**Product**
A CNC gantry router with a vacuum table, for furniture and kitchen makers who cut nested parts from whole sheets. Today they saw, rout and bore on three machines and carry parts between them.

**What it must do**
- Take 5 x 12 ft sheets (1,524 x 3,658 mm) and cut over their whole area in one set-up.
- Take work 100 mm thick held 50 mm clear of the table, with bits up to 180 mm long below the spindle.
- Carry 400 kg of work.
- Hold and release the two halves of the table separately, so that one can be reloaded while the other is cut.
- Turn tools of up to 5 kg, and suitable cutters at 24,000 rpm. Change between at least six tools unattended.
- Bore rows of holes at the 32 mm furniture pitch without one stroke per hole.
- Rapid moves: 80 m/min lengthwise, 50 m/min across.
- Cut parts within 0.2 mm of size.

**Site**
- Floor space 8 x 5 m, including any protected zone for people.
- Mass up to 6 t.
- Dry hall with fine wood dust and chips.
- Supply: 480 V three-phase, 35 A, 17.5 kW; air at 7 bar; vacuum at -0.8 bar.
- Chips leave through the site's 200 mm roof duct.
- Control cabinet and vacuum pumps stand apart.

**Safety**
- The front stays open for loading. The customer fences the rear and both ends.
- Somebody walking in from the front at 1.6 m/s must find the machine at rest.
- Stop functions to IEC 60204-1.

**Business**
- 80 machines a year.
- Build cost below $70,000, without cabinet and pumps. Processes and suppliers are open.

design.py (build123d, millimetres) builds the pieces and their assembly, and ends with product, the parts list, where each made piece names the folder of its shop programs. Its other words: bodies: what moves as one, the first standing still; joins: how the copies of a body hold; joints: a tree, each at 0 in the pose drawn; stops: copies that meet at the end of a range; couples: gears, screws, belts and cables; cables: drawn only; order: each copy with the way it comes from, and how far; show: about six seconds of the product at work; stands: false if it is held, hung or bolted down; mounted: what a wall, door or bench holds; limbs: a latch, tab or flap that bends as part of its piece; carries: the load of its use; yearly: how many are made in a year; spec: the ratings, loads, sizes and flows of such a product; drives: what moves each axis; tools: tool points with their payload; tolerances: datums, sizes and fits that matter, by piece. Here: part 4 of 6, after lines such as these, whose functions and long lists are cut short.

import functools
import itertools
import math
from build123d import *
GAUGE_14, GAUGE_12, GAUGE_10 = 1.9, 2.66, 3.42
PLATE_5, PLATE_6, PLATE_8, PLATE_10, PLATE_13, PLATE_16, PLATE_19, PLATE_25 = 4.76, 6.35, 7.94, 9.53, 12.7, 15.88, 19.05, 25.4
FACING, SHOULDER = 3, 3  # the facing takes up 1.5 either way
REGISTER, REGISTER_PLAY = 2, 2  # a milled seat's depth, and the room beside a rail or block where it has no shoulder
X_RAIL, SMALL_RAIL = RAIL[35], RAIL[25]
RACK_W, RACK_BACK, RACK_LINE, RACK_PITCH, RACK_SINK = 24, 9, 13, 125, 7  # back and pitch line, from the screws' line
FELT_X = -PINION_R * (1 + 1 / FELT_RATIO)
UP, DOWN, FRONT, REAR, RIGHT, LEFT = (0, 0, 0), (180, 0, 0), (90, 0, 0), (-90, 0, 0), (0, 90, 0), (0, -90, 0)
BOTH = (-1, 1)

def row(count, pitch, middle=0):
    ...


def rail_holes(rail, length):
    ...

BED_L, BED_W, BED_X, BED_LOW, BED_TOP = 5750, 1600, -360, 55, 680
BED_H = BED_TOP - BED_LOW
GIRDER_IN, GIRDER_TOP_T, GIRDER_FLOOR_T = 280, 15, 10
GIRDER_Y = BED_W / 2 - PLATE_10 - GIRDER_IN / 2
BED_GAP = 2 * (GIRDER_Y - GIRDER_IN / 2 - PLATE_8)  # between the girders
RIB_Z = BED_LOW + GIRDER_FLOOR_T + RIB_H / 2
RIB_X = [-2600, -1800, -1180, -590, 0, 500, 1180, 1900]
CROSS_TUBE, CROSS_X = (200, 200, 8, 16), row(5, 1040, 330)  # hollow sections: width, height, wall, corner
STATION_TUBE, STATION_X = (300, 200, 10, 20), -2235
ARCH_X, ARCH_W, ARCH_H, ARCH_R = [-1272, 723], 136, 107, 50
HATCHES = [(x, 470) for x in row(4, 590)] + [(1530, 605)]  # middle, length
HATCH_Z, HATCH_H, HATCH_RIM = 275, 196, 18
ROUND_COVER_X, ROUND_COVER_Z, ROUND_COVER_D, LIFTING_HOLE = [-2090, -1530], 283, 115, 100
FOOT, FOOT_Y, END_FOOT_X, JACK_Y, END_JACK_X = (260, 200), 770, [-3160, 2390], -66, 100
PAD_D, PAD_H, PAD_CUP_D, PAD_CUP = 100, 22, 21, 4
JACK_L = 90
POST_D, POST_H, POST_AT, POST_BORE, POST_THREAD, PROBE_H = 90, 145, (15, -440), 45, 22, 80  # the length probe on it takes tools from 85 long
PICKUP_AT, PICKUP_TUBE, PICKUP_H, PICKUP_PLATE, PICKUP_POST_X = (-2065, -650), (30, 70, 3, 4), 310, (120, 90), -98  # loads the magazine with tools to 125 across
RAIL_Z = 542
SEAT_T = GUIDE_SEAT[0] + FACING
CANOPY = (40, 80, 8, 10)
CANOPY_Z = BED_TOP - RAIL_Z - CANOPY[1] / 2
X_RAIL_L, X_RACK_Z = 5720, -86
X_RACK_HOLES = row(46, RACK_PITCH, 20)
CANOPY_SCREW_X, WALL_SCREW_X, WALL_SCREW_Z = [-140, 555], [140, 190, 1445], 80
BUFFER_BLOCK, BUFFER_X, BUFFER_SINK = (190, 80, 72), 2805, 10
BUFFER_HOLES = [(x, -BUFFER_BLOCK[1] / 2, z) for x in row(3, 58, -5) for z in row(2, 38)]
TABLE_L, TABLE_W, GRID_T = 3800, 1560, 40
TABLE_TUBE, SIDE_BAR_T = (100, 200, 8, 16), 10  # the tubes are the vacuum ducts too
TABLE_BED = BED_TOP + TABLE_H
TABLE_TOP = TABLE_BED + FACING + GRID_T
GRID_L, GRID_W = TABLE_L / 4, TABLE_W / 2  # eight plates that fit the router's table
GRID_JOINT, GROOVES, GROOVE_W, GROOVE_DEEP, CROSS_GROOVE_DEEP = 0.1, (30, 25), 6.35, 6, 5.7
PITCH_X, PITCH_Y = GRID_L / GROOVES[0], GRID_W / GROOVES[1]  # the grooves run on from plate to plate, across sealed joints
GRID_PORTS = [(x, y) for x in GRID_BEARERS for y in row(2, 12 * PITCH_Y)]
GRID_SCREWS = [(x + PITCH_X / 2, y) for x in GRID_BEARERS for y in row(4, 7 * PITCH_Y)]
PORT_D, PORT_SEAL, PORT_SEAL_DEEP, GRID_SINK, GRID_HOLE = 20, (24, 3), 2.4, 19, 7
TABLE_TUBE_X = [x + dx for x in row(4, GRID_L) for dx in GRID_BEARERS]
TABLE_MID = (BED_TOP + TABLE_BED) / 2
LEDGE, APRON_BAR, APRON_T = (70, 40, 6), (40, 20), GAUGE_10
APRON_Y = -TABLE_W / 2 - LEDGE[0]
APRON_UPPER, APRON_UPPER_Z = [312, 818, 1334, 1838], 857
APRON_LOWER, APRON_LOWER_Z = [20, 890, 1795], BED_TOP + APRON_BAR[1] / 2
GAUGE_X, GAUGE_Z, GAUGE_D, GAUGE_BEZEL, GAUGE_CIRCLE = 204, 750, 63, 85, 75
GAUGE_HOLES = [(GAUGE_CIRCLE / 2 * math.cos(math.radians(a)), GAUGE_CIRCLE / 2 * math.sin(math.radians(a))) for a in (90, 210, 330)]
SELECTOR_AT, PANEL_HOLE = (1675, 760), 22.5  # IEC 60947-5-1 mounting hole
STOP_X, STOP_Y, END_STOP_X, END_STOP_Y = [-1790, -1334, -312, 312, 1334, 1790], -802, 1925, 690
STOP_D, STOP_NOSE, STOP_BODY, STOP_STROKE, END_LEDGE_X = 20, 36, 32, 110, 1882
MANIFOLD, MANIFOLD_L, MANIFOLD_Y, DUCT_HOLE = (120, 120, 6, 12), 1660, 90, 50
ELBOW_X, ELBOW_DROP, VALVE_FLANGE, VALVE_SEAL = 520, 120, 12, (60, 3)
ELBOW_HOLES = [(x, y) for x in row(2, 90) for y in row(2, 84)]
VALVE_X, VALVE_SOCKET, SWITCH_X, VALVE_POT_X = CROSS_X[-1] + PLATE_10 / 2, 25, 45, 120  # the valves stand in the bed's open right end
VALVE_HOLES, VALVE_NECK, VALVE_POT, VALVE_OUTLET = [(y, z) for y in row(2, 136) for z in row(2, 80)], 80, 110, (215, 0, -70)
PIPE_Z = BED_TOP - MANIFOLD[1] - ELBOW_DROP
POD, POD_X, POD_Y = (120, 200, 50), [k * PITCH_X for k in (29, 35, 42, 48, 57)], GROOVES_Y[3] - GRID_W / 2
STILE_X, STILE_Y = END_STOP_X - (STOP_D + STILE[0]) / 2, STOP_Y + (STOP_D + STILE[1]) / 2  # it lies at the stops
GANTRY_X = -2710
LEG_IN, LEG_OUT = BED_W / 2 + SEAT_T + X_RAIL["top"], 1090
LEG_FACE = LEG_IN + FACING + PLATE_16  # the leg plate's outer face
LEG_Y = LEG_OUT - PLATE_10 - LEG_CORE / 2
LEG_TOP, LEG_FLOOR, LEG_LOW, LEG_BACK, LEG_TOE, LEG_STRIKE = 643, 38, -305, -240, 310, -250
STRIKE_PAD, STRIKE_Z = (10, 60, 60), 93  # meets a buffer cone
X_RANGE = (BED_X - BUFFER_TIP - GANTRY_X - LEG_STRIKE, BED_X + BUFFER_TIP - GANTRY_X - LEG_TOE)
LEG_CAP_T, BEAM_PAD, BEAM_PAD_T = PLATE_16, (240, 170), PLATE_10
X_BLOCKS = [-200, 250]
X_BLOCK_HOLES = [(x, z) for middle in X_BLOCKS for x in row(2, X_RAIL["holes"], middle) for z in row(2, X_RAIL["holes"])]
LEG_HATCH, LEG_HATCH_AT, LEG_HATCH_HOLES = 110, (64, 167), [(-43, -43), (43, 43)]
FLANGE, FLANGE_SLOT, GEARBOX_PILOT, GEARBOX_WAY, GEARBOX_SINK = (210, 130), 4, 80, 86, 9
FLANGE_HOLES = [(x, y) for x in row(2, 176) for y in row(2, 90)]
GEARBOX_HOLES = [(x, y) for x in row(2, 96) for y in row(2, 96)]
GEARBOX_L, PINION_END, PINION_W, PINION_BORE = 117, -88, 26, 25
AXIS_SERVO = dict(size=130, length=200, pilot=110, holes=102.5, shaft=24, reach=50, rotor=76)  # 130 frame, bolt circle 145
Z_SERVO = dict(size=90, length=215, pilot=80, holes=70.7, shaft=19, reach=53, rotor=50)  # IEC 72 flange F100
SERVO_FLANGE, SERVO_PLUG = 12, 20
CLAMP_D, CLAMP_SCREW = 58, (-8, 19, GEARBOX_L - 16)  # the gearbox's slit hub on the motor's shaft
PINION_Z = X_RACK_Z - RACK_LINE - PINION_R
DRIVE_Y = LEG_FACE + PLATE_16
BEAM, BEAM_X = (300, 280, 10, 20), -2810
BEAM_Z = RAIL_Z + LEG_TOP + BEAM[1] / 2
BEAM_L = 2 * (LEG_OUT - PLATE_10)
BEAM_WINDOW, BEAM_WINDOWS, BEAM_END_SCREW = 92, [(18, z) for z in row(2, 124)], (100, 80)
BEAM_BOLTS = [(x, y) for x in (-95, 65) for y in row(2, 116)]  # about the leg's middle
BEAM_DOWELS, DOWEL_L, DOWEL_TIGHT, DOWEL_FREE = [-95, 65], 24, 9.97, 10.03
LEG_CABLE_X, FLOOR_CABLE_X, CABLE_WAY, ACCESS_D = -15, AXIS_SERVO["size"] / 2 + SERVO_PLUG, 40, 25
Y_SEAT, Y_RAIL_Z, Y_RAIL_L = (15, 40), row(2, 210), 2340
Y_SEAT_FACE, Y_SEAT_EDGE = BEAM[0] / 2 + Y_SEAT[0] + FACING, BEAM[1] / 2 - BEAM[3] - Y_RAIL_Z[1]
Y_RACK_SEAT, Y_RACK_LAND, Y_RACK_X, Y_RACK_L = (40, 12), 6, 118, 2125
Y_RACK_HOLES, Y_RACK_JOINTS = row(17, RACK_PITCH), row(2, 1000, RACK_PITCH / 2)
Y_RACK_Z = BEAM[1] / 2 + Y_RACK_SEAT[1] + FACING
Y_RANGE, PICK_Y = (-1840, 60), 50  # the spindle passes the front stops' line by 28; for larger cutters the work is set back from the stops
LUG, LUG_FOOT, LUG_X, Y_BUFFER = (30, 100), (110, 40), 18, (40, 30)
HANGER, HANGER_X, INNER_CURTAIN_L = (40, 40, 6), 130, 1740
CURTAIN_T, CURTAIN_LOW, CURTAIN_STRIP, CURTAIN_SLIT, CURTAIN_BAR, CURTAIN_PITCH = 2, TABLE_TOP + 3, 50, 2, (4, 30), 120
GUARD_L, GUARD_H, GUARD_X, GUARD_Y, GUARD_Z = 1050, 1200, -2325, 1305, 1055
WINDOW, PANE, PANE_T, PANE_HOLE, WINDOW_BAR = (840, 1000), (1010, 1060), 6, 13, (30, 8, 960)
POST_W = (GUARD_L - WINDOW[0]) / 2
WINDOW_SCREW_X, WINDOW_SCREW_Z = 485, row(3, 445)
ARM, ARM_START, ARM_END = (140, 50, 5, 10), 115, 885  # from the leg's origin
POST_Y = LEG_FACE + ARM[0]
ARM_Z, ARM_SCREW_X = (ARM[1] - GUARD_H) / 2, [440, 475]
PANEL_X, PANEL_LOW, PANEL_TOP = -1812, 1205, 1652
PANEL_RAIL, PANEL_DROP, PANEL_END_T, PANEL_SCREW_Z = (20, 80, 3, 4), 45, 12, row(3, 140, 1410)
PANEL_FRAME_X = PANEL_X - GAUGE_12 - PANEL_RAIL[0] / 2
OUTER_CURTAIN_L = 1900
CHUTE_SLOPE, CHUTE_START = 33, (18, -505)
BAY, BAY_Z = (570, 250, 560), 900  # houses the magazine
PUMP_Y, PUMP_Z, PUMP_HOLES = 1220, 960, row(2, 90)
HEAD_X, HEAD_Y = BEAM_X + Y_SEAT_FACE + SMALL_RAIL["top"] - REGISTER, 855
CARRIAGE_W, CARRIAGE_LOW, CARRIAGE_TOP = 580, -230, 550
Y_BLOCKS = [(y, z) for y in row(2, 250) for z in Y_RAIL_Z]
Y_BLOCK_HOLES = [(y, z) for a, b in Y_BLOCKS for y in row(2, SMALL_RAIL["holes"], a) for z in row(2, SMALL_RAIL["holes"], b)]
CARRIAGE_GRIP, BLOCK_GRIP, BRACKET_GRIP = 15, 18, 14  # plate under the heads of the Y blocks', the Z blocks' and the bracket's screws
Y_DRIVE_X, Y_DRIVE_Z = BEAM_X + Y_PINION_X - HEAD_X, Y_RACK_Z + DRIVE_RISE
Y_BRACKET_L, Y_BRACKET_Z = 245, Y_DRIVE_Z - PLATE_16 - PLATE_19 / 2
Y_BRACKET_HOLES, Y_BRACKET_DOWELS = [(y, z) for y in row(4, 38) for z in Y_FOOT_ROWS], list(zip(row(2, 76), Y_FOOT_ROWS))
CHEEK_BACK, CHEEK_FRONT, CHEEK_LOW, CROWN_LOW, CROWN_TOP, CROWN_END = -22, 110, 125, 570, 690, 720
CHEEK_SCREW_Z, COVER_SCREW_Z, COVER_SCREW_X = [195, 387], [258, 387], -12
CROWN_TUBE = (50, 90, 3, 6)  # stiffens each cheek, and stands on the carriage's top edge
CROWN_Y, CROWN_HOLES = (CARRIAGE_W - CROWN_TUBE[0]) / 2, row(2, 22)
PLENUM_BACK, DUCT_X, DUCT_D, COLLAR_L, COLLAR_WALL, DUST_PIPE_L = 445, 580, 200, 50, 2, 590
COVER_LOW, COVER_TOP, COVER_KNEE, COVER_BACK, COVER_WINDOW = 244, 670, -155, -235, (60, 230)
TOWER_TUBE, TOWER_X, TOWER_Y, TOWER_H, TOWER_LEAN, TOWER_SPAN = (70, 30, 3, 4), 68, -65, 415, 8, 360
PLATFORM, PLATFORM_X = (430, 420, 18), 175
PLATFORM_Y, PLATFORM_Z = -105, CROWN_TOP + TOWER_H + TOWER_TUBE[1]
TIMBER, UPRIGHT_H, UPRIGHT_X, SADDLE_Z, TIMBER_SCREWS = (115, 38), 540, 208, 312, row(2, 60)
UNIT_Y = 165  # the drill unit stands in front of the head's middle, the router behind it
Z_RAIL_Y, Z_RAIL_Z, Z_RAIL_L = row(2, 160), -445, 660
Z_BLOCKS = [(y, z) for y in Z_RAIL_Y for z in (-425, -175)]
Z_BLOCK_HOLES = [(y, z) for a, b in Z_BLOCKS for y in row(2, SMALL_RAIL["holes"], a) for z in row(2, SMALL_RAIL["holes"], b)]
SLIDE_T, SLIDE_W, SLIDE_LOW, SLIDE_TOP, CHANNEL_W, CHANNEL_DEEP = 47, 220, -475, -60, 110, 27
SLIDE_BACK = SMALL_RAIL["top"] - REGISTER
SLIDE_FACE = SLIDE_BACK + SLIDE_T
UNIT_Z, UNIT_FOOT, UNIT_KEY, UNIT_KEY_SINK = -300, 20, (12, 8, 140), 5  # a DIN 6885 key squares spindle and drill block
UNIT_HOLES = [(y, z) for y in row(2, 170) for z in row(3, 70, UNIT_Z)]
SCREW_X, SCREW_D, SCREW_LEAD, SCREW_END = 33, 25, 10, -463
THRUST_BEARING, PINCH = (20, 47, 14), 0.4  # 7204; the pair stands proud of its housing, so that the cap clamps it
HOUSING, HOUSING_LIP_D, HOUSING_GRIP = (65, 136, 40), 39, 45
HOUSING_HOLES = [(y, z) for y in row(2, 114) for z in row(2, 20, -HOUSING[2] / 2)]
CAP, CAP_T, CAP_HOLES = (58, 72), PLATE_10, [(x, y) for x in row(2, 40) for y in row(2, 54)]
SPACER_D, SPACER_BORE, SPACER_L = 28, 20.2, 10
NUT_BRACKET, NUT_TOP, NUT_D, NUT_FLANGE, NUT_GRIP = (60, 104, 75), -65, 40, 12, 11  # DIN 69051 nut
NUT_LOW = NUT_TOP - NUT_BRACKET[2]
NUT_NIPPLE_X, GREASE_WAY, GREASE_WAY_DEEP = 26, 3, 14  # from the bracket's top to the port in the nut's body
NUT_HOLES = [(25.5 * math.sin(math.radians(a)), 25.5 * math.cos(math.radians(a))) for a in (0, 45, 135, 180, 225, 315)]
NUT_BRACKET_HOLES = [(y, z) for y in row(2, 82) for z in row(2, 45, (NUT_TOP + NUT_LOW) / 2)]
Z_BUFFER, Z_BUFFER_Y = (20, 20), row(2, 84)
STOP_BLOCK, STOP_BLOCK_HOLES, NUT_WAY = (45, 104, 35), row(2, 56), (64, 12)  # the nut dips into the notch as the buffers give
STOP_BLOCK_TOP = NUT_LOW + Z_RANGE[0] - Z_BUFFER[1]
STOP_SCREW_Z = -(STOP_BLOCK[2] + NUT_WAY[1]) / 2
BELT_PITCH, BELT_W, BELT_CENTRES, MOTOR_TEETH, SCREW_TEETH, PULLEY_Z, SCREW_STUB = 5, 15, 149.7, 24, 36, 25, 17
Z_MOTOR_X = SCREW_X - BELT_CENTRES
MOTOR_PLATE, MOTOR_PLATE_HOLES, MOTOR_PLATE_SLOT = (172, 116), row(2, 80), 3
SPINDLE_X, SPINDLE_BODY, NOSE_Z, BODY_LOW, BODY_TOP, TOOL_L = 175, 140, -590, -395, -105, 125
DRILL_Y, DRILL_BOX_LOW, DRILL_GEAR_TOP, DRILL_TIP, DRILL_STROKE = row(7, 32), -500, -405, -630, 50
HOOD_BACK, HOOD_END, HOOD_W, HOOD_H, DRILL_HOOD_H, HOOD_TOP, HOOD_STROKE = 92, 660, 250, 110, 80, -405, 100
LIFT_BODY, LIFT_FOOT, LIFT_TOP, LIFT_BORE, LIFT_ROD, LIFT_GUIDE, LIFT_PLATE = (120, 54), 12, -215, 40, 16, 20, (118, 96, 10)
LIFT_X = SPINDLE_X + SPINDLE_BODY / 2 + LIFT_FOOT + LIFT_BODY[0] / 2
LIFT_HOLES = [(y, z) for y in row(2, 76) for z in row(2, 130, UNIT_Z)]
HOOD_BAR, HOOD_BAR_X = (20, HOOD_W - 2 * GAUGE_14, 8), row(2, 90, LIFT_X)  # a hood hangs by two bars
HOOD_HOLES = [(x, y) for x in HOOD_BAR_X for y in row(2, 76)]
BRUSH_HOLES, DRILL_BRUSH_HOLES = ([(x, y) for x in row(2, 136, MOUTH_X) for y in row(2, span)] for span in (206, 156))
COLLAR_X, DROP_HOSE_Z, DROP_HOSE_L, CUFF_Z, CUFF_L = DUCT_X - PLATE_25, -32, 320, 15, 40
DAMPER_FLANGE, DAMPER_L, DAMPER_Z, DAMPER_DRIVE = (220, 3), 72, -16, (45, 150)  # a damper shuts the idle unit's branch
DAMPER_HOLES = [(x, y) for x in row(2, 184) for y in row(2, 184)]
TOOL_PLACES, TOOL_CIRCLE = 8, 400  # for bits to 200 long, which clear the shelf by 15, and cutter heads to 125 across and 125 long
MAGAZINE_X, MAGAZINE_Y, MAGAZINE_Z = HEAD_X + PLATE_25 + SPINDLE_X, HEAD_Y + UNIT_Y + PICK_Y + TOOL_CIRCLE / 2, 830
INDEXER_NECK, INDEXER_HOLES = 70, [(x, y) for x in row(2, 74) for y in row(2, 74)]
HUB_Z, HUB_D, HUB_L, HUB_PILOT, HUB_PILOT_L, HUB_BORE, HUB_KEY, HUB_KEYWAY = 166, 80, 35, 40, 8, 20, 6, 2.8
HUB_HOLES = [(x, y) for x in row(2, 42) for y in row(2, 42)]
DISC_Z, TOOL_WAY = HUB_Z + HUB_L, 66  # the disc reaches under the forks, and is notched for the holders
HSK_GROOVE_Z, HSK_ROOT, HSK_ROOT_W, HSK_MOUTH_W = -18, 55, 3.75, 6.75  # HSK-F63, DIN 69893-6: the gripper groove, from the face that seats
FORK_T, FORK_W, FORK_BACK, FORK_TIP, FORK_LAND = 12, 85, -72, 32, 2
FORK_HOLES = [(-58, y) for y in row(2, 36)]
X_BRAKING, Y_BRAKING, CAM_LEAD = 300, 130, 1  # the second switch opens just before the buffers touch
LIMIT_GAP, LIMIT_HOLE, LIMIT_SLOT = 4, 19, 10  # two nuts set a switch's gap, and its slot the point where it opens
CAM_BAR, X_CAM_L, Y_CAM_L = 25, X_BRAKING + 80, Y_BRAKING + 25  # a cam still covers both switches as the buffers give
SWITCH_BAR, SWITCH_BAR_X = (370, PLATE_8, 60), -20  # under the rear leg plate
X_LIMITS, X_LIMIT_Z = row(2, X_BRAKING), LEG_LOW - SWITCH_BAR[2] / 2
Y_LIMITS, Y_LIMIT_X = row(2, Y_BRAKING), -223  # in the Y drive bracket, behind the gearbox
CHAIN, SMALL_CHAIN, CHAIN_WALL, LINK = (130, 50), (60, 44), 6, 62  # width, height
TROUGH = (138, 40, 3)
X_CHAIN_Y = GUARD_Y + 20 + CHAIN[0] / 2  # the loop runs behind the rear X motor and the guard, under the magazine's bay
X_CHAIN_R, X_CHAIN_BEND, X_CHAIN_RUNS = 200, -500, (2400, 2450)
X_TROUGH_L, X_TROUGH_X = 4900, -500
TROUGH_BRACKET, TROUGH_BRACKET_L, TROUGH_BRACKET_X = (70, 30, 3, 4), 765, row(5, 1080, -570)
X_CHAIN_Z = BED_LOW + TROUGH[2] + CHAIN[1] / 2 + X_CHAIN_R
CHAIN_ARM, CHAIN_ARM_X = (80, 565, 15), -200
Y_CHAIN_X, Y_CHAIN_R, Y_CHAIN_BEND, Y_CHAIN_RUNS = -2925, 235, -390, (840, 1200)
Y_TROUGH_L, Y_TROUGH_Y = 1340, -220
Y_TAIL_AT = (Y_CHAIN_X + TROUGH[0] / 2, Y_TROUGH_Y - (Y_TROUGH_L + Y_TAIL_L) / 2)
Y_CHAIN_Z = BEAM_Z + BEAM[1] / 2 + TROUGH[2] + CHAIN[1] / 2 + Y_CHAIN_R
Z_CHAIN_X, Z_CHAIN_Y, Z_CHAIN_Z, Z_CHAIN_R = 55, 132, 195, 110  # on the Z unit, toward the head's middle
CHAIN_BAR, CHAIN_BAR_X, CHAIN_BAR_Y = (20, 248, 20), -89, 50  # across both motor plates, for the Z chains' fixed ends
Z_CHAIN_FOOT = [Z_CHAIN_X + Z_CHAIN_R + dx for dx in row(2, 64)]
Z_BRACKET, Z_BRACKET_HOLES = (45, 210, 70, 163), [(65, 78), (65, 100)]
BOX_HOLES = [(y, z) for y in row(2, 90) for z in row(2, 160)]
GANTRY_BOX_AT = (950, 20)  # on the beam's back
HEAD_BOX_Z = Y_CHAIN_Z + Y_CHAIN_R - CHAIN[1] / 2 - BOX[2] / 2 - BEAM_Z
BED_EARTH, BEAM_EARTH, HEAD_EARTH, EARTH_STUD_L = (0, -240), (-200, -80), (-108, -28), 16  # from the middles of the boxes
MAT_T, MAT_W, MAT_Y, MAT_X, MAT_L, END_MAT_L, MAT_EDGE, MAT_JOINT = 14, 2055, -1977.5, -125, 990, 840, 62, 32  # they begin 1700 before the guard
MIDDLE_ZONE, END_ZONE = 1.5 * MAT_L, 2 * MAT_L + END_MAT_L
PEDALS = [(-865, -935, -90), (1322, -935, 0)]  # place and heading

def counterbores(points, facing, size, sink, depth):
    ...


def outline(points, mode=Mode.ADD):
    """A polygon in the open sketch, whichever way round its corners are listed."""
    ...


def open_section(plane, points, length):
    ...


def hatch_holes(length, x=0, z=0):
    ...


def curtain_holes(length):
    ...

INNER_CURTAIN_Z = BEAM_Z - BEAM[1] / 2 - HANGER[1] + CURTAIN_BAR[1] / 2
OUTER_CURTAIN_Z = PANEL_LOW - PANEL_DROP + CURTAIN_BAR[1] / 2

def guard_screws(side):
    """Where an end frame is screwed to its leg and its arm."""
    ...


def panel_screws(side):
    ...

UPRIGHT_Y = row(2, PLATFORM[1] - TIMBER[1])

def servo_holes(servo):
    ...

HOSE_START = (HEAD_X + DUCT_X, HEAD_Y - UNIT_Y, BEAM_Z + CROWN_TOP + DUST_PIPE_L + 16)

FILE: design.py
def make_pedal_hood():
    with BuildPart() as hood:
        for inset, length, mode in ((0, 130, Mode.ADD), (4, 126, Mode.SUBTRACT)):
            with BuildSketch(Plane.XZ.offset(130)) as arch:
                outline([(inset - 78, inset), (78 - inset, inset), (72 - inset, 70), (50 - inset, 145 - inset), (inset - 50, 145 - inset), (inset - 72, 70)])
                fillet(arch.vertices().group_by(Axis.Y)[-1], 18 - inset)
            extrude(amount=-length, mode=mode)
        open_section(Plane.YZ, [(0, 0), (112, 0), (112, 80), (0, 108)], 84)  # contact housing
    return hood.part


def make_pedal_treadle():
    with BuildPart() as treadle:
        open_section(Plane.YZ, [(-120, 4), (-4, 4), (-4, 62), (-120, 36)], 76)
    return treadle.part


def floor_slab(length, width):
    with BuildPart() as slab:
        Box(length, width, MAT_T, align=(Align.CENTER, Align.CENTER, Align.MIN))
    return slab.part


def make_mat_edge():
    with BuildPart() as ramp:
        open_section(Plane.YZ, [(0, 0), (MAT_EDGE, 0), (MAT_EDGE, 4), (MAT_EDGE - 14, MAT_T), (0, MAT_T)], MIDDLE_ZONE + 2 * (END_ZONE + MAT_JOINT))
        counterbores([(x, 28, MAT_T) for x in row(15, 500)], UP, 6, 7, MAT_T)  # for floor anchors
    return ramp.part


# ================================================================ where the copies stand; of a pair, the front one comes first
def spots(frames, points, facing=UP):
    return [frame * Location(p, facing) for frame in frames for p in points]


def moved(frames, x=0, y=0, z=0, facing=UP):
    return spots(frames, [(x, y, z)], facing)


def outward(frame, y, points):
    """On the front and on the rear side, looking outward; the points are (x, z)."""
    return [frame * Location((x, side * y, z), facing) for side, facing in zip(BOTH, (FRONT, REAR)) for x, z in points]


FLOOR, HALF_TURN, ALONG_Y = [Location()], (0, 0, 180), (90, 90, 0)
HALVES = [Location(), Rot(*HALF_TURN)]
GIRDERS = [Pos(0, side * GIRDER_Y, 0) for side in BOTH]
GUIDES = [Pos(BED_X, 0, RAIL_Z) * turn * Pos(0, -BED_W / 2, 0) for turn in HALVES]
X_RAILS, X_RACKS = moved(GUIDES, y=-SEAT_T, facing=FRONT), moved(GUIDES, 0, -SEAT_T, X_RACK_Z, FRONT)
BUFFER_BLOCKS = [guide * Location((side * BUFFER_X, -CANOPY[0] - BUFFER_BLOCK[1] / 2, CANOPY_Z), (0, 90 - 90 * side, 0)) for guide in GUIDES for side in BOTH]
FOOT_ROWS = [Location((0, side * FOOT_Y, BED_LOW - PLATE_25 / 2), facing) for side, facing in zip(BOTH, (UP, DOWN))]
FEET = spots(FOOT_ROWS, [(x, 0, 0) for x in ARCH_X])
END_FEET = [line * Pos(x, 0, 0) * turn for line in FOOT_ROWS for x, turn in zip(END_FOOT_X, HALVES[::-1])]
JACKS = [Pos(at.position.X, at.position.Y, 0) for at in moved(FEET, y=JACK_Y) + moved(END_FEET, END_JACK_X, JACK_Y)]
STATION = Pos(STATION_X + POST_AT[0], POST_AT[1], BED_TOP)
PICKUP = Location((*PICKUP_AT, BED_TOP + PICKUP_H), (0, 0, 90))
GRIDS = [Pos(x, 0, TABLE_TOP) * turn * Pos(0, -GRID_W / 2, 0) for turn in HALVES for x in row(4, GRID_L)]
PORTS = spots(GRIDS, [(x, y, 0) for x, y in GRID_PORTS])
POD_PORT = min(PORTS, key=lambda port: (port.position - Vector(POD_X[-1], POD_Y)).length)
MANIFOLDS = moved(HALVES, GRID_L, -MANIFOLD_Y, BED_TOP - MANIFOLD[1] / 2)
ELBOWS = [Pos(-side * ELBOW_X, side * MANIFOLD_Y, BED_TOP - MANIFOLD[1]) for side in BOTH]
VALVES = [Pos(VALVE_X, side * MANIFOLD_Y, PIPE_Z) for side in BOTH]
APRON_FACE = APRON_Y - APRON_T
GAUGES = spots(FLOOR, [(side * GAUGE_X, APRON_FACE, GAUGE_Z) for side in BOTH], FRONT)
SELECTOR = spots(FLOOR, [(SELECTOR_AT[0], APRON_FACE, SELECTOR_AT[1])], FRONT)
STOPS = [(-END_STOP_X, END_STOP_Y), (-END_STOP_X, -END_STOP_Y), *((x, STOP_Y) for x in STOP_X), (END_STOP_X, -END_STOP_Y), (END_STOP_X, END_STOP_Y)]
STOPS_UP = [STOP_STROKE * (x == END_STOP_X) for x, _ in STOPS]

GANTRY, BEAM_AT, HEAD = Pos(GANTRY_X, 0, RAIL_Z), Pos(BEAM_X, 0, BEAM_Z), Pos(HEAD_X, HEAD_Y, BEAM_Z)
LEGS = spots([GANTRY], [(0, side * LEG_Y, 0) for side in BOTH])
LEG_CAPS = spots([BEAM_AT], [(0, side * LEG_Y, -BEAM[1] / 2 - BEAM_PAD_T - FACING) for side in BOTH])
DRIVES = outward(GANTRY, DRIVE_Y, [(0, PINION_Z)]) + moved([HEAD], Y_DRIVE_X, 0, Y_DRIVE_Z, (0, 0, 90))
FELTS = [drive * Pos(FELT_X, 0, -PLATE_16 - plate) for drive, plate in zip(DRIVES, (PLATE_16, PLATE_16, PLATE_19))]
Y_RAILS = spots([BEAM_AT], [(Y_SEAT_FACE, 0, z) for z in Y_RAIL_Z], ALONG_Y)
Y_SEATS = [BEAM_AT * Location((Y_SEAT_FACE, 0, z), facing) for z, facing in zip(Y_RAIL_Z, (DOWN, UP))]
Y_RACK = moved([BEAM_AT], Y_RACK_X, 0, Y_RACK_Z, (0, 0, -90))
LUG_Y = [HEAD_Y + end + side * (FLANGE[0] / 2 + Y_BUFFER[1]) for side, end in zip(BOTH, Y_RANGE)]
SWITCH_BAR_AT = GANTRY * Pos(SWITCH_BAR_X, LEG_FACE - PLATE_16 / 2, X_LIMIT_Z)
X_CAM_X = [GANTRY_X + SWITCH_BAR_X + end + side * ((X_CAM_L - X_BRAKING) / 2 - CAM_LEAD) for side, end in zip(BOTH, X_RANGE)]
Y_CAM_Y = [HEAD_Y + end + side * ((Y_CAM_L - Y_BRAKING) / 2 - CAM_LEAD) for side, end in zip(BOTH, Y_RANGE)]
X_SWITCHES = spots([GANTRY], [(SWITCH_BAR_X + x, BED_W / 2 + CAM_BAR + LIMIT_GAP, X_LIMIT_Z) for x in X_LIMITS], REAR)
Y_SWITCHES = spots([HEAD], [(Y_LIMIT_X, y, BEAM[1] / 2 + CAM_BAR + LIMIT_GAP) for y in Y_LIMITS])
FRONT_GUARD, REAR_GUARD = (Pos(GUARD_X, side * GUARD_Y, GUARD_Z) for side in BOTH)
BAY_AT = REAR_GUARD * Pos(MAGAZINE_X - GUARD_X, 0, BAY_Z - GUARD_Z)
INNER_CURTAIN = [Pos(BEAM_X + HANGER_X, 0, INNER_CURTAIN_Z)]
OUTER_CURTAIN = [Location((PANEL_FRAME_X - PANEL_RAIL[0] / 2, 0, OUTER_CURTAIN_Z), HALF_TURN)]
PUMP = Pos(GUARD_X + GUARD_L / 2, PUMP_Y, PUMP_Z)
MAGAZINE = Pos(MAGAZINE_X, MAGAZINE_Y, MAGAZINE_Z)
FORKS = [MAGAZINE * Rot(0, 0, 360 * k / TOOL_PLACES - 90) * Pos(TOOL_CIRCLE / 2, 0, DISC_Z + PLATE_10) for k in range(TOOL_PLACES)]
ALL_FORKS = FORKS + moved([PICKUP], z=PLATE_10)

UNITS = spots([HEAD], [(PLATE_25, side * UNIT_Y, CARRIAGE_TOP) for side in BOTH])
DRILL_UNIT, ROUTER_UNIT = UNITS
DRILL_AXES = spots([DRILL_UNIT], [(SPINDLE_X, y, 0) for y in DRILL_Y])
Z_RAILS = spots(UNITS, [(-REGISTER, y, Z_RAIL_Z) for y in Z_RAIL_Y], RIGHT)
BALL_SCREWS, Z_MOTORS = moved(UNITS, SCREW_X), moved(UNITS, Z_MOTOR_X, facing=(0, 180, 0))
SCREW_PULLEYS, MOTOR_PULLEYS = moved(BALL_SCREWS, z=PULLEY_Z), moved(UNITS, Z_MOTOR_X, 0, PULLEY_Z, HALF_TURN)
THRUST_BEARINGS = spots(BALL_SCREWS, [(0, 0, PINCH - k * THRUST_BEARING[2]) for k in (2, 1)])
HOLDERS = moved([ROUTER_UNIT], SPINDLE_X, 0, NOSE_Z) + moved(FORKS[1:], z=FORK_T / 2 - HSK_GROOVE_Z)
HOODS = [unit * Pos(0, 0, z) for unit, z in zip(UNITS, (DRILL_BOX_LOW, HOOD_TOP))]
BRUSHES = [hood * Pos(0, 0, -deep) for hood, deep in zip(HOODS, (DRILL_HOOD_H, HOOD_H))]
BRUSH_SPOTS = [brush * Pos(x, y, 0) for brush, pattern in zip(BRUSHES, (DRILL_BRUSH_HOLES, BRUSH_HOLES)) for x, y in pattern]
INWARD = list(zip(UNITS, BOTH[::-1]))
Z_BRACKETS = [unit * Location((0, 0, SLIDE_TOP + PLATE_6 / 2), facing) for unit, facing in zip(UNITS, (UP, DOWN))]
TOWER, PLATFORM_AT = HEAD * Pos(TOWER_X, TOWER_Y, CROWN_TOP), HEAD * Pos(PLATFORM_X, PLATFORM_Y, PLATFORM_Z)
UPRIGHTS = [PLATFORM_AT * Pos(UPRIGHT_X - PLATFORM_X, y, PLATFORM[2]) * turn for y, turn in zip(UPRIGHT_Y, HALVES)]
DROPS = spots([HEAD], [(DUCT_X, side * UNIT_Y, CROWN_LOW) for side in BOTH])
DAMPERS = [drop * turn for drop, turn in zip(DROPS, HALVES)]
CUFFS = moved(HOODS, COLLAR_X, 0, CUFF_Z)
DUST_OUTLET = HEAD * Pos(DUCT_X, -UNIT_Y, CROWN_TOP)
CROWNS = spots([HEAD], [(0, side * CROWN_Y, CROWN_LOW) for side in BOTH])
BOXES = [Pos(BED_X - BED_L / 2, GIRDER_Y, RIB_Z), BEAM_AT * Pos(-BEAM[0] / 2, *GANTRY_BOX_AT), HEAD * Pos(COVER_BACK, 0, HEAD_BOX_Z)]
BASE_BOX, GANTRY_BOX, HEAD_BOX = BOXES
EARTHS = moved([BASE_BOX], 0, *BED_EARTH, LEFT) + moved([GANTRY_BOX], 0, *BEAM_EARTH, LEFT) + moved([HEAD_BOX], -COVER_BACK, *HEAD_EARTH, LEFT)
PEDALS_AT = [Location((x, y, MAT_T), (0, 0, heading)) for x, y, heading in PEDALS]
MATS = [Pos(MAT_X, MAT_Y, 0) * turn for turn in HALVES]

PLACES = {
    # bed
    "Front wall left": [Pos(0, -BED_W / 2, BED_LOW)],
    "Front wall right": [Pos(0, -BED_W / 2, BED_LOW)],
    "Rear wall": [Pos(x, (BED_W - PLATE_10) / 2, BED_LOW + BED_H / 2) for x in row(2, BED_L / 2, BED_X)],
    "Inner wall": [Pos(BED_X, side * (BED_GAP + PLATE_8) / 2, BED_LOW) * turn for side in BOTH for turn in HALVES[::-1]],
    "Girder top": moved(GIRDERS, BED_X, 0, BED_TOP - GIRDER_TOP_T / 2),
    "Girder floor": moved(GIRDERS, BED_X, 0, BED_LOW + GIRDER_FLOOR_T / 2),
    "Girder rib": spots(GIRDERS, [(x, 0, RIB_Z) for x in RIB_X]),
    "Girder end": spots(GIRDERS, [(x, 0, RIB_Z) for x in row(2, BED_L - PLATE_10, BED_X)]),
    "Cross tube": [Pos(x, 0, BED_LOW + CROSS_TUBE[1] / 2) for x in CROSS_X],
    "Station tube": [Pos(STATION_X, 0, BED_TOP - STATION_TUBE[1] / 2)],
    "Bulkhead": [Pos(x, 0, BED_LOW + CROSS_TUBE[1]) for x in CROSS_X],
    "Foot plate": FEET,
    "End foot plate": END_FEET,
    "Floor pad": JACKS,
    "Jack screw": moved(JACKS, z=PAD_H - PAD_CUP + JACK_L),
    "Jack lock nut": moved(JACKS, z=BED_LOW),
    "Guide seat": GUIDES,
    "Guide facing": GUIDES,
    "Canopy": moved(GUIDES, 0, -CANOPY[0] / 2, CANOPY_Z),
    "X rail": X_RAILS,
    "X rail strip": X_RAILS,
    "X rail screw": spots(X_RAILS, [(x, 0, X_RAIL["height"] - X_RAIL["sink"]) for x in rail_holes(X_RAIL, X_RAIL_L)]),
    "X rack": X_RACKS,
    "X rack screw": spots(X_RACKS, [(x, 0, RACK_W - RACK_SINK) for x in X_RACK_HOLES]),
    "Buffer block": BUFFER_BLOCKS,
    "Buffer block screw": spots(BUFFER_BLOCKS, [(x, y + BUFFER_SINK, z) for x, y, z in BUFFER_HOLES], FRONT),
    "X buffer": moved(BUFFER_BLOCKS, -BUFFER_BLOCK[0] / 2, facing=LEFT),
    "X limit cam": spots(FLOOR, [(x, BED_W / 2, RAIL_Z + X_LIMIT_Z) for x in X_CAM_X], REAR),
    "Hatch": [Pos(x, -BED_W / 2, HATCH_Z) for x, _ in HATCHES[:-1]],
    "Long hatch": [Pos(HATCHES[-1][0], -BED_W / 2, HATCH_Z)],
    "Hatch screw": spots(FLOOR, [(a, -BED_W / 2 - GAUGE_14, b) for x, length in HATCHES for a, b in hatch_holes(length, x, HATCH_Z)], FRONT),
    "Blanking screw": spots(GUIDES, [(x, -CANOPY[0], CANOPY_Z) for x in CANOPY_SCREW_X], FRONT) + spots(FLOOR, [(x, -BED_W / 2, WALL_SCREW_Z) for x in WALL_SCREW_X], FRONT),
    "Round cover": spots(FLOOR, [(x, -BED_W / 2, ROUND_COVER_Z) for x in ROUND_COVER_X], FRONT),

    "Probe post": [STATION],
    "Probe post screw": moved([STATION], z=POST_H - POST_BORE),
    "Length probe": moved([STATION], z=POST_H),
    "Pickup post": moved([PICKUP], PICKUP_POST_X, 0, -PICKUP_H / 2),
    "Pickup plate": [PICKUP],
    "Trough bracket": [Pos(x, X_CHAIN_Y + (TROUGH[0] - TROUGH_BRACKET_L) / 2, BED_LOW - TROUGH_BRACKET[1] / 2) for x in TROUGH_BRACKET_X],
    "X trough": [Pos(X_TROUGH_X, X_CHAIN_Y, BED_LOW)],
    "X cable chain": [Pos(X_CHAIN_BEND, X_CHAIN_Y, X_CHAIN_Z)],
    # table
    "Table tube": [Pos(x, 0, BED_TOP + TABLE_TUBE[1] / 2) * HALVES[x < 0] for x in TABLE_TUBE_X],
    "Front side bar": [Pos(0, (SIDE_BAR_T - TABLE_W) / 2, TABLE_MID)],
    "Rear side bar": [Pos(0, (TABLE_W - SIDE_BAR_T) / 2, TABLE_MID)],
    "Table facing": [Pos(0, 0, TABLE_BED)],
    "Front ledge": [Pos(0, APRON_Y, TABLE_BED)],
    "End ledge": moved(HALVES, END_LEDGE_X, 0, TABLE_BED),
    "End apron": moved(HALVES, END_LEDGE_X, 0, TABLE_BED),
    "Apron bar": [Pos(0, APRON_Y, APRON_LOWER_Z)],
    "Apron left": [Pos(0, APRON_Y, TABLE_MID)],
    "Apron right": [Pos(0, APRON_Y, TABLE_MID)],
    "Apron screw": spots(FLOOR, [(side * x, APRON_FACE, z) for side in BOTH for xs, z in ((APRON_UPPER, APRON_UPPER_Z), (APRON_LOWER, APRON_LOWER_Z)) for x in xs], FRONT),
    "Gauge case": GAUGES,
    "Gauge dial": GAUGES,
    "Gauge screw": spots(GAUGES, [(x, y, 3) for x, y in GAUGE_HOLES]),
    "Gauge fitting": spots(FLOOR, [(side * GAUGE_X, -TABLE_W / 2, GAUGE_Z) for side in BOTH], FRONT),
    "Selector switch": SELECTOR,
    "Selector nut": moved(SELECTOR, z=-APRON_T, facing=DOWN),
    "Manifold": MANIFOLDS,
    "Manifold cap": spots(MANIFOLDS, [(x, 0, 0) for x in row(2, MANIFOLD_L + PLATE_5)]),
    "Vacuum valve": VALVES,
    "Vacuum valve screw": spots(VALVES, [(VALVE_FLANGE, y, z) for y, z in VALVE_HOLES], RIGHT),
    "Vacuum switch": moved(VALVES, SWITCH_X, 0, VALVE_NECK / 2),
    "Vacuum elbow": ELBOWS,
    "Elbow screw": spots(ELBOWS, [(x, y, -VALVE_FLANGE) for x, y in ELBOW_HOLES], DOWN),
    "Valve seal": moved(ELBOWS, z=-PORT_SEAL_DEEP / 2),
    "Vacuum pipe": moved(ELBOWS[:1], 40, 0, -ELBOW_DROP, RIGHT),
    "Long vacuum pipe": moved(ELBOWS[1:], 40, 0, -ELBOW_DROP, RIGHT),
    "Grid plate": GRIDS,
    "Grid screw": spots(GRIDS, [(x, y, -GRID_SINK) for x, y in GRID_SCREWS]),
    "Port seal": moved(PORTS, z=PORT_SEAL_DEEP / 2 - GRID_T),
    "Port plug": [port for port in PORTS if port is not POD_PORT],
    "Hose plug": [POD_PORT],
    "Gasket cord": [Pos(x, POD_Y, TABLE_TOP - CROSS_GROOVE_DEEP) for x in POD_X],
    "Middle cord": [Pos(x, 0, TABLE_TOP - CROSS_GROOVE_DEEP) for x in row(2, PITCH_X)],
    "Stop cylinder": [Pos(x, y, TABLE_BED) for x, y in STOPS],
    "Stop pin": [Pos(x, y, TABLE_BED + up) for (x, y), up in zip(STOPS, STOPS_UP)],
    "Vacuum pod": [Pos(x, POD_Y, TABLE_TOP) for x in POD_X],
    "Door stile": [Pos(STILE_X, STILE_Y, TABLE_TOP + POD[2])],
    # legs and rack drives
    "X block": outward(GANTRY, BED_W / 2 + SEAT_T, [(x, 0) for x in X_BLOCKS]),
    "X block screw": outward(GANTRY, LEG_FACE, X_BLOCK_HOLES),
    "Leg plate": spots([GANTRY], [(0, side * (LEG_FACE - PLATE_16 / 2), 0) for side in BOTH]),
    "Leg facing": [GANTRY * Pos(x, 0, 0) * turn * Pos(0, -LEG_IN, 0) for turn in HALVES for x in X_BLOCKS],
    "Strike pad": spots([GANTRY], [(x, cone.position.Y, STRIKE_Z) for cone in BUFFER_BLOCKS[::2] for x in (LEG_STRIKE - STRIKE_PAD[0] / 2, LEG_TOE + STRIKE_PAD[0] / 2)]),
    "Leg cheek": spots([GANTRY], [(0, side * (LEG_OUT - PLATE_10 / 2), 0) for side in BOTH]),
    "Leg front": LEGS,
    "Leg back": moved(LEGS, LEG_BACK, 0, LEG_FLOOR),
    "Leg floor": moved(LEGS, z=LEG_FLOOR),
    "Leg cap": LEG_CAPS,
    "Cable grommet": moved(LEGS, FLOOR_CABLE_X, 0, LEG_FLOOR) + moved(LEG_CAPS, LEG_CABLE_X, 0, -LEG_CAP_T),
    "Leg hatch": spots([GANTRY], [(LEG_HATCH_AT[0], side * (LEG_OUT + GAUGE_14 / 2), LEG_HATCH_AT[1]) for side in BOTH]),
    "Leg hatch screw": outward(GANTRY, LEG_OUT + GAUGE_14, [(LEG_HATCH_AT[0] + x, LEG_HATCH_AT[1] + z) for x, z in LEG_HATCH_HOLES]),
    "Front guard arm": [Pos(GANTRY_X + (ARM_START + ARM_END) / 2, ARM[0] / 2 - POST_Y, GUARD_Z + ARM_Z)],
    "Rear guard arm": [Pos(GANTRY_X + (ARM_START + ARM_END) / 2, POST_Y - ARM[0] / 2, GUARD_Z + ARM_Z)],
    "Arm rivet nut": outward(Pos(GUARD_X, 0, GUARD_Z), POST_Y, [(x, ARM_Z) for x in ARM_SCREW_X]),
    "Chain arm": [Pos(GANTRY_X + CHAIN_ARM_X, LEG_FACE, X_CHAIN_Z + X_CHAIN_R - CHAIN[1] / 2)],
    "X switch bar": [SWITCH_BAR_AT],
    "Drive flange": DRIVES,
    "Drive flange screw": spots(DRIVES, [(x, y, 0) for x, y in FLANGE_HOLES]),
    "Gearbox housing": DRIVES,
    "Gearbox output": DRIVES,
    "Gearbox input": DRIVES,
    "Clamp screw": spots(DRIVES, [CLAMP_SCREW], LEFT),
    "Gearbox screw": spots(DRIVES, [(x, y, GEARBOX_SINK - PLATE_16) for x, y in GEARBOX_HOLES], DOWN),
    "Pinion": DRIVES,
    "Pinion key": moved(DRIVES, PINION_BORE / 2 - 4, 0, PINION_END + PINION_W / 2, RIGHT),
    "Felt axle": FELTS,
    "Felt pinion": FELTS,
    "Axis servo stator": moved(DRIVES, z=GEARBOX_L),
    "Axis servo rotor": moved(DRIVES, z=GEARBOX_L),
    "Axis servo screw": spots(DRIVES, [(x, y, GEARBOX_L + SERVO_FLANGE) for x, y in servo_holes(AXIS_SERVO)]),
    # beam
    "Beam": [BEAM_AT],
    "Beam end": spots([BEAM_AT], [(0, y, 0) for y in row(2, BEAM_L + PLATE_10)]),
    "Beam end screw": outward(BEAM_AT, LEG_OUT, [BEAM_END_SCREW]),
    "Beam pad": moved(LEG_CAPS, z=FACING),
    "Beam grout": LEG_CAPS,
    "Beam screw": spots(LEG_CAPS, [(x, y, FACING + BEAM_PAD_T + BEAM[2]) for x, y in BEAM_BOLTS]),
    "Dowel": spots(LEG_CAPS, [(x, 0, -DOWEL_L / 2) for x in BEAM_DOWELS]),
    "Y rail seat": moved(Y_SEATS, -FACING),
    "Y rail facing": Y_SEATS,
    "Y rack seat": moved([BEAM_AT], Y_RACK_X, 0, Y_RACK_Z - FACING),
    "Y rack facing": moved([BEAM_AT], Y_RACK_X, 0, Y_RACK_Z),
    "Y rail": Y_RAILS,
    "Y rail strip": Y_RAILS,
    "Y rail screw": spots(Y_RAILS, [(x, 0, SMALL_RAIL["height"] - SMALL_RAIL["sink"]) for x in rail_holes(SMALL_RAIL, Y_RAIL_L)]),
    "Y rack": Y_RACK,
    "Y rack screw": spots(Y_RACK, [(x, 0, RACK_W - RACK_SINK) for x in Y_RACK_HOLES]),
    "Buffer lug": [BEAM_AT * Pos(LUG_X, y, BEAM[1] / 2) * turn for y, turn in zip(LUG_Y, HALVES)],
    "Y buffer": [BEAM_AT * Location((LUG_X, y, Y_BRACKET_Z), facing) for y, facing in zip(LUG_Y, (REAR, FRONT))],
    "Y limit cam": spots(FLOOR, [(HEAD_X + Y_LIMIT_X, y, BEAM_Z + BEAM[1] / 2) for y in Y_CAM_Y], (0, 0, 90)),
    "Y trough": [Pos(Y_CHAIN_X, Y_TROUGH_Y, BEAM_Z + BEAM[1] / 2)],
    "Y trough tail": [Pos(*Y_TAIL_AT, BEAM_Z + BEAM[1] / 2)],
    "Y cable chain": [Location((Y_CHAIN_X, Y_CHAIN_BEND, Y_CHAIN_Z), (0, 0, -90))],
    "Curtain hanger": moved([BEAM_AT], HANGER_X, 0, -BEAM[1] / 2),
    "Inner curtain": INNER_CURTAIN + moved(INNER_CURTAIN, 2 * CURTAIN_T, facing=HALF_TURN),
    "Inner curtain bar": moved(INNER_CURTAIN, 2 * CURTAIN_T),
    "Inner curtain screw": spots(INNER_CURTAIN, [(2 * CURTAIN_T + CURTAIN_BAR[0], y, 0) for y in curtain_holes(INNER_CURTAIN_L)], RIGHT),
    # guard
    "Front guard": [FRONT_GUARD],
    "Rear guard": [REAR_GUARD],
    "Guard lid": [guard * Location((0, 0, (GUARD_H + GAUGE_12) / 2), facing) for guard, facing in ((FRONT_GUARD, UP), (REAR_GUARD, DOWN))],
    "Guard screw": spots([FRONT_GUARD], guard_screws(-1)[:2], FRONT) + spots([REAR_GUARD], guard_screws(1)[:2], REAR),
    "Arm screw": spots([FRONT_GUARD], guard_screws(-1)[2:], FRONT) + spots([REAR_GUARD], guard_screws(1)[2:], REAR),
    "Post liner": moved([FRONT_GUARD], POST_W - GUARD_L / 2),
    "Chip chute": moved([FRONT_GUARD], 0, *CHUTE_START, (CHUTE_SLOPE, 0, 0)),
    "Window": moved([FRONT_GUARD], y=GAUGE_12),
    "Window bar": spots([FRONT_GUARD], [(side * WINDOW_SCREW_X, GAUGE_12 + PANE_T, 0) for side in BOTH]),
    "Window screw": spots([FRONT_GUARD], [(side * WINDOW_SCREW_X, 0, z) for side in BOTH for z in WINDOW_SCREW_Z], FRONT),
    "Side panel": [Pos(PANEL_X, 0, PANEL_LOW)],
    "Panel top tube": [Pos(PANEL_FRAME_X, 0, PANEL_TOP - PANEL_RAIL[1] / 2)],
    "Panel bottom tube": [Pos(PANEL_FRAME_X, 0, PANEL_LOW - PANEL_DROP + PANEL_RAIL[1] / 2)],
    "Panel end bar": [Pos(PANEL_FRAME_X, y, PANEL_LOW - PANEL_DROP) for y in row(2, 2 * POST_Y - PANEL_END_T)],
    "Panel screw": spots([FRONT_GUARD], panel_screws(-1), FRONT) + spots([REAR_GUARD], panel_screws(1), REAR),
    "Curtain rivet nut": spots(OUTER_CURTAIN, [(0, y, 0) for y in curtain_holes(OUTER_CURTAIN_L)], RIGHT),
    "Outer curtain": OUTER_CURTAIN + moved(OUTER_CURTAIN, 2 * CURTAIN_T, facing=HALF_TURN),
    "Outer curtain bar": moved(OUTER_CURTAIN, 2 * CURTAIN_T),
    "Outer curtain screw": spots(OUTER_CURTAIN, [(2 * CURTAIN_T + CURTAIN_BAR[0], y, 0) for y in curtain_holes(OUTER_CURTAIN_L)], RIGHT),
    "Bay wall": [BAY_AT],
    "Bay lid": spots([BAY_AT], [(0, 0, z) for z in row(2, BAY[2] + GAUGE_14)]),
    "Pump nut": spots([PUMP], [(-GAUGE_12, y, 0) for y in PUMP_HOLES], LEFT),
    "Grease pump": [PUMP],
    "Grease pump screw": spots([PUMP], [(6, y, 0) for y in PUMP_HOLES], RIGHT),
    # magazine
    "Magazine shelf": [MAGAZINE],
    "Magazine motor": [MAGAZINE],
    "Magazine motor shaft": [MAGAZINE],
    "Magazine motor screw": spots([MAGAZINE], [(x, y, PLATE_19) for x, y in INDEXER_HOLES]),
    "Magazine key": moved([MAGAZINE], HUB_BORE / 2 - 3.5, 0, HUB_Z + 16, RIGHT),
    "Magazine hub": moved([MAGAZINE], z=HUB_Z),
    "Hub washer": moved([MAGAZINE], z=DISC_Z + HUB_PILOT_L),
    "Hub screw": moved([MAGAZINE], z=DISC_Z + HUB_PILOT_L + 3),
    "Magazine disc": moved([MAGAZINE], z=DISC_Z),
    "Disc screw": spots([MAGAZINE], [(x, y, DISC_Z + PLATE_10) for x, y in HUB_HOLES]),
    "Tool fork": ALL_FORKS,
    "Fork screw": spots(ALL_FORKS, [(x, y, FORK_T) for x, y in FORK_HOLES]),
    "Tool holder": HOLDERS,
    "Cutter": HOLDERS,
    # carriage and Z drives
    "Y block": spots([HEAD], [(REGISTER - SMALL_RAIL["top"], y, z) for y, z in Y_BLOCKS], ALONG_Y),
    "Y block screw": spots([HEAD], [(CARRIAGE_GRIP, y, z) for y, z in Y_BLOCK_HOLES], RIGHT),
    "Carriage plate": [HEAD],
    "Y drive bracket": moved([HEAD], z=Y_BRACKET_Z),
    "Y bracket foot": moved([HEAD], z=Y_BRACKET_Z),
    "Y bracket screw": spots([HEAD], [(BRACKET_GRIP, y, Y_BRACKET_Z + z) for y, z in Y_BRACKET_HOLES], RIGHT),
    "Y bracket dowel": spots([HEAD], [(-DOWEL_L / 2, y, Y_BRACKET_Z + z) for y, z in Y_BRACKET_DOWELS], RIGHT),
    "Z rail": Z_RAILS,
    "Z rail strip": Z_RAILS,
    "Z rail screw": spots(Z_RAILS, [(x, 0, SMALL_RAIL["height"] - SMALL_RAIL["sink"]) for x in rail_holes(SMALL_RAIL, Z_RAIL_L)]),
    "Z block": spots(UNITS, [(-REGISTER, y, z) for y, z in Z_BLOCKS], RIGHT),
    "Z block screw": spots(UNITS, [(SLIDE_BACK + BLOCK_GRIP, y, z) for y, z in Z_BLOCK_HOLES], RIGHT),
    "Z slide": UNITS,
    "Unit key": moved(UNITS, SLIDE_FACE - UNIT_KEY_SINK, 0, UNIT_Z, RIGHT),
    "Ball screw": BALL_SCREWS,
    "Ball nut": moved(BALL_SCREWS, z=NUT_LOW),
    "Ball nut bolt": spots(BALL_SCREWS, [(x, y, NUT_LOW - NUT_FLANGE) for x, y in NUT_HOLES], DOWN),
    "Nut bracket": moved(BALL_SCREWS, z=NUT_LOW),
    "Grease nipple": moved(BALL_SCREWS, NUT_NIPPLE_X, 0, NUT_TOP),
    "Nut bracket screw": spots(UNITS, [(SLIDE_BACK + CHANNEL_DEEP + NUT_GRIP, y, z) for y, z in NUT_BRACKET_HOLES], RIGHT),
    "Bearing housing": UNITS,
    "Housing screw": spots(UNITS, [(HOUSING_GRIP, y, z) for y, z in HOUSING_HOLES], RIGHT),
    "Bearing inner ring": THRUST_BEARINGS,
    "Bearing outer ring": THRUST_BEARINGS,
    "Bearing cap": moved(BALL_SCREWS, z=PINCH),
    "Bearing cap screw": spots(BALL_SCREWS, [(x, y, PINCH + CAP_T) for x, y in CAP_HOLES]),
    "Bearing spacer": moved(BALL_SCREWS, z=PINCH),
    "Bearing lock nut": moved(BALL_SCREWS, z=PINCH + SPACER_L),
    "Z stop block": moved(UNITS, z=STOP_BLOCK_TOP),
    "Stop block screw": spots(UNITS, [(STOP_BLOCK[0], y, STOP_BLOCK_TOP + STOP_SCREW_Z) for y in STOP_BLOCK_HOLES], RIGHT),
    "Z buffer": [screw * Location((0, y, z), facing) for screw in BALL_SCREWS for z, facing in ((STOP_BLOCK_TOP, UP), (-HOUSING[2], DOWN)) for y in Z_BUFFER_Y],
    "Z motor plate": UNITS,
    "Motor plate screw": spots(UNITS, [(-PLATE_25 / 2, y, PLATE_13) for y in MOTOR_PLATE_HOLES]),
    "Z servo stator": Z_MOTORS,
    "Z servo rotor": Z_MOTORS,
    "Z servo screw": spots(Z_MOTORS, [(x, y, -PLATE_13) for x, y in servo_holes(Z_SERVO)], DOWN),
    "Motor pulley": MOTOR_PULLEYS,
    "Motor pulley key": moved(Z_MOTORS, Z_SERVO["shaft"] / 2 - 3.5, 0, -PULLEY_Z - 14, RIGHT),
    "Driven pulley": SCREW_PULLEYS,
    "Driven pulley key": moved(SCREW_PULLEYS, SCREW_STUB / 2 - 3, 0, 14, RIGHT),
    "Pulley set screw": moved(MOTOR_PULLEYS, -Z_SERVO["shaft"] / 2 - 8, 0, 25, LEFT) + moved(SCREW_PULLEYS, -SCREW_STUB / 2 - 8, 0, 25, LEFT),
    "Z belt": moved(SCREW_PULLEYS, z=10),
    "Z chain bracket": Z_BRACKETS,
    "Strain relief": moved(Z_BRACKETS, Z_CHAIN_X + Z_CHAIN_R, Z_CHAIN_Y),
    "Chain bracket screw": [unit * Pos(x, side * y, SLIDE_TOP + PLATE_6) for unit, side in INWARD for x, y in Z_BRACKET_HOLES],
    "Z cable chain": [unit * Location((Z_CHAIN_X, side * Z_CHAIN_Y, Z_CHAIN_Z), LEFT) for unit, side in INWARD],
    "Chain end screw": [unit * Pos(x, side * Z_CHAIN_Y, SLIDE_TOP + PLATE_6 + 6) for unit, side in INWARD for x in Z_CHAIN_FOOT],
    "Z chain bar": moved([HEAD], PLATE_25 + CHAIN_BAR_X, 0, CARRIAGE_TOP + PLATE_13),
    "Chain bar screw": [unit * Pos(CHAIN_BAR_X, side * CHAIN_BAR_Y, PLATE_13 + CHAIN_BAR[2]) for unit, side in INWARD],
    # spindle, drills and hoods
    "Spindle housing": [ROUTER_UNIT],
    "Spindle rotor": moved([ROUTER_UNIT], SPINDLE_X),
    "Drill gearbox": [DRILL_UNIT],
    "Drill motor rotor": moved([DRILL_UNIT], SPINDLE_X),
    "Left hand gear": DRILL_AXES[::2],
    "Right hand gear": DRILL_AXES[1::2],
    "Left hand drill": DRILL_AXES[::2],
    "Right hand drill": DRILL_AXES[1::2],
    "Unit screw": spots(UNITS, [(SLIDE_FACE + UNIT_FOOT, y, z) for y, z in UNIT_HOLES], RIGHT),
    "Drill hood tray": HOODS[:1],
    "Drill hood lid": HOODS[:1],
    "Router hood tray": HOODS[1:],
    "Router hood lid": HOODS[1:],
    "Hood bar": spots(HOODS, [(x, 0, -GAUGE_14) for x in HOOD_BAR_X]),
    "Hood screw": spots(HOODS, [(x, y, LIFT_PLATE[2]) for x, y in HOOD_HOLES]),
    "Hood cylinder": [ROUTER_UNIT],
    "Hood cylinder rod": [ROUTER_UNIT],
    "Hood cylinder screw": spots([ROUTER_UNIT], [(LIFT_X - LIFT_BODY[0] / 2, y, z) for y, z in LIFT_HOLES], RIGHT),
    "Brush": BRUSHES[1:],
    "Drill brush": BRUSHES[:1],
    "Brush nut": moved(BRUSH_SPOTS, z=GAUGE_14),
    "Brush screw": moved(BRUSH_SPOTS, 0, 0, -4, DOWN),
    # head housing and dust
    "Head cheek": spots([HEAD], [(0, y, 0) for y in row(2, CARRIAGE_W + GAUGE_10)]),
    "Cheek screw": outward(HEAD, CARRIAGE_W / 2 + GAUGE_10, [(PLATE_25 / 2, z) for z in CHEEK_SCREW_Z]),

    "Crown tube": moved(CROWNS, z=CROWN_TUBE[1] / 2),
    "Crown foot": moved(CROWNS, PLATE_25 / 2),
    "Crown screw": spots(CROWNS, [(PLATE_25 / 2, y, CROWN_TUBE[2]) for y in CROWN_HOLES]),
    "Motor cover": [HEAD],
    "Cover nut": moved(outward(HEAD, CARRIAGE_W / 2 - GAUGE_12, [(COVER_SCREW_X, z) for z in COVER_SCREW_Z]), facing=DOWN)
    + spots([HEAD_BOX], [(GAUGE_12, y, z) for y, z in BOX_HOLES], RIGHT),
    "Cover screw": outward(HEAD, CARRIAGE_W / 2 + GAUGE_10, [(COVER_SCREW_X, z) for z in COVER_SCREW_Z]),
    "Dust box": moved([HEAD], DUCT_X, 0, CROWN_LOW),
    "Dust box lid": moved([HEAD], DUCT_X, 0, CROWN_TOP),
    "Duct collar": moved(HOODS, COLLAR_X) + [DUST_OUTLET],
    "Damper case": DAMPERS,
    "Damper disc": [damper * Location((0, 0, DAMPER_Z), facing) for damper, facing in zip(DAMPERS, (UP, RIGHT))],
    "Damper nut": spots(DAMPERS, [(x, y, GAUGE_14) for x, y in DAMPER_HOLES]),
    "Damper screw": spots(DAMPERS, [(x, y, -DAMPER_FLANGE[1]) for x, y in DAMPER_HOLES], DOWN),
    "Drop hose": moved(DROPS, z=DROP_HOSE_Z),
    "Drop hose cuff": CUFFS,
    "Hose clip": moved(DROPS, z=DROP_HOSE_Z - 16) + [Pos(*HOSE_START) * Pos(0, 0, 7)],
    "Cuff clip": moved(CUFFS, z=8),
    "Dust pipe": [DUST_OUTLET],
    "Blast gate": moved([DUST_OUTLET], z=DUST_PIPE_L),
    "Dust hose": [Pos(*HOSE_START)],
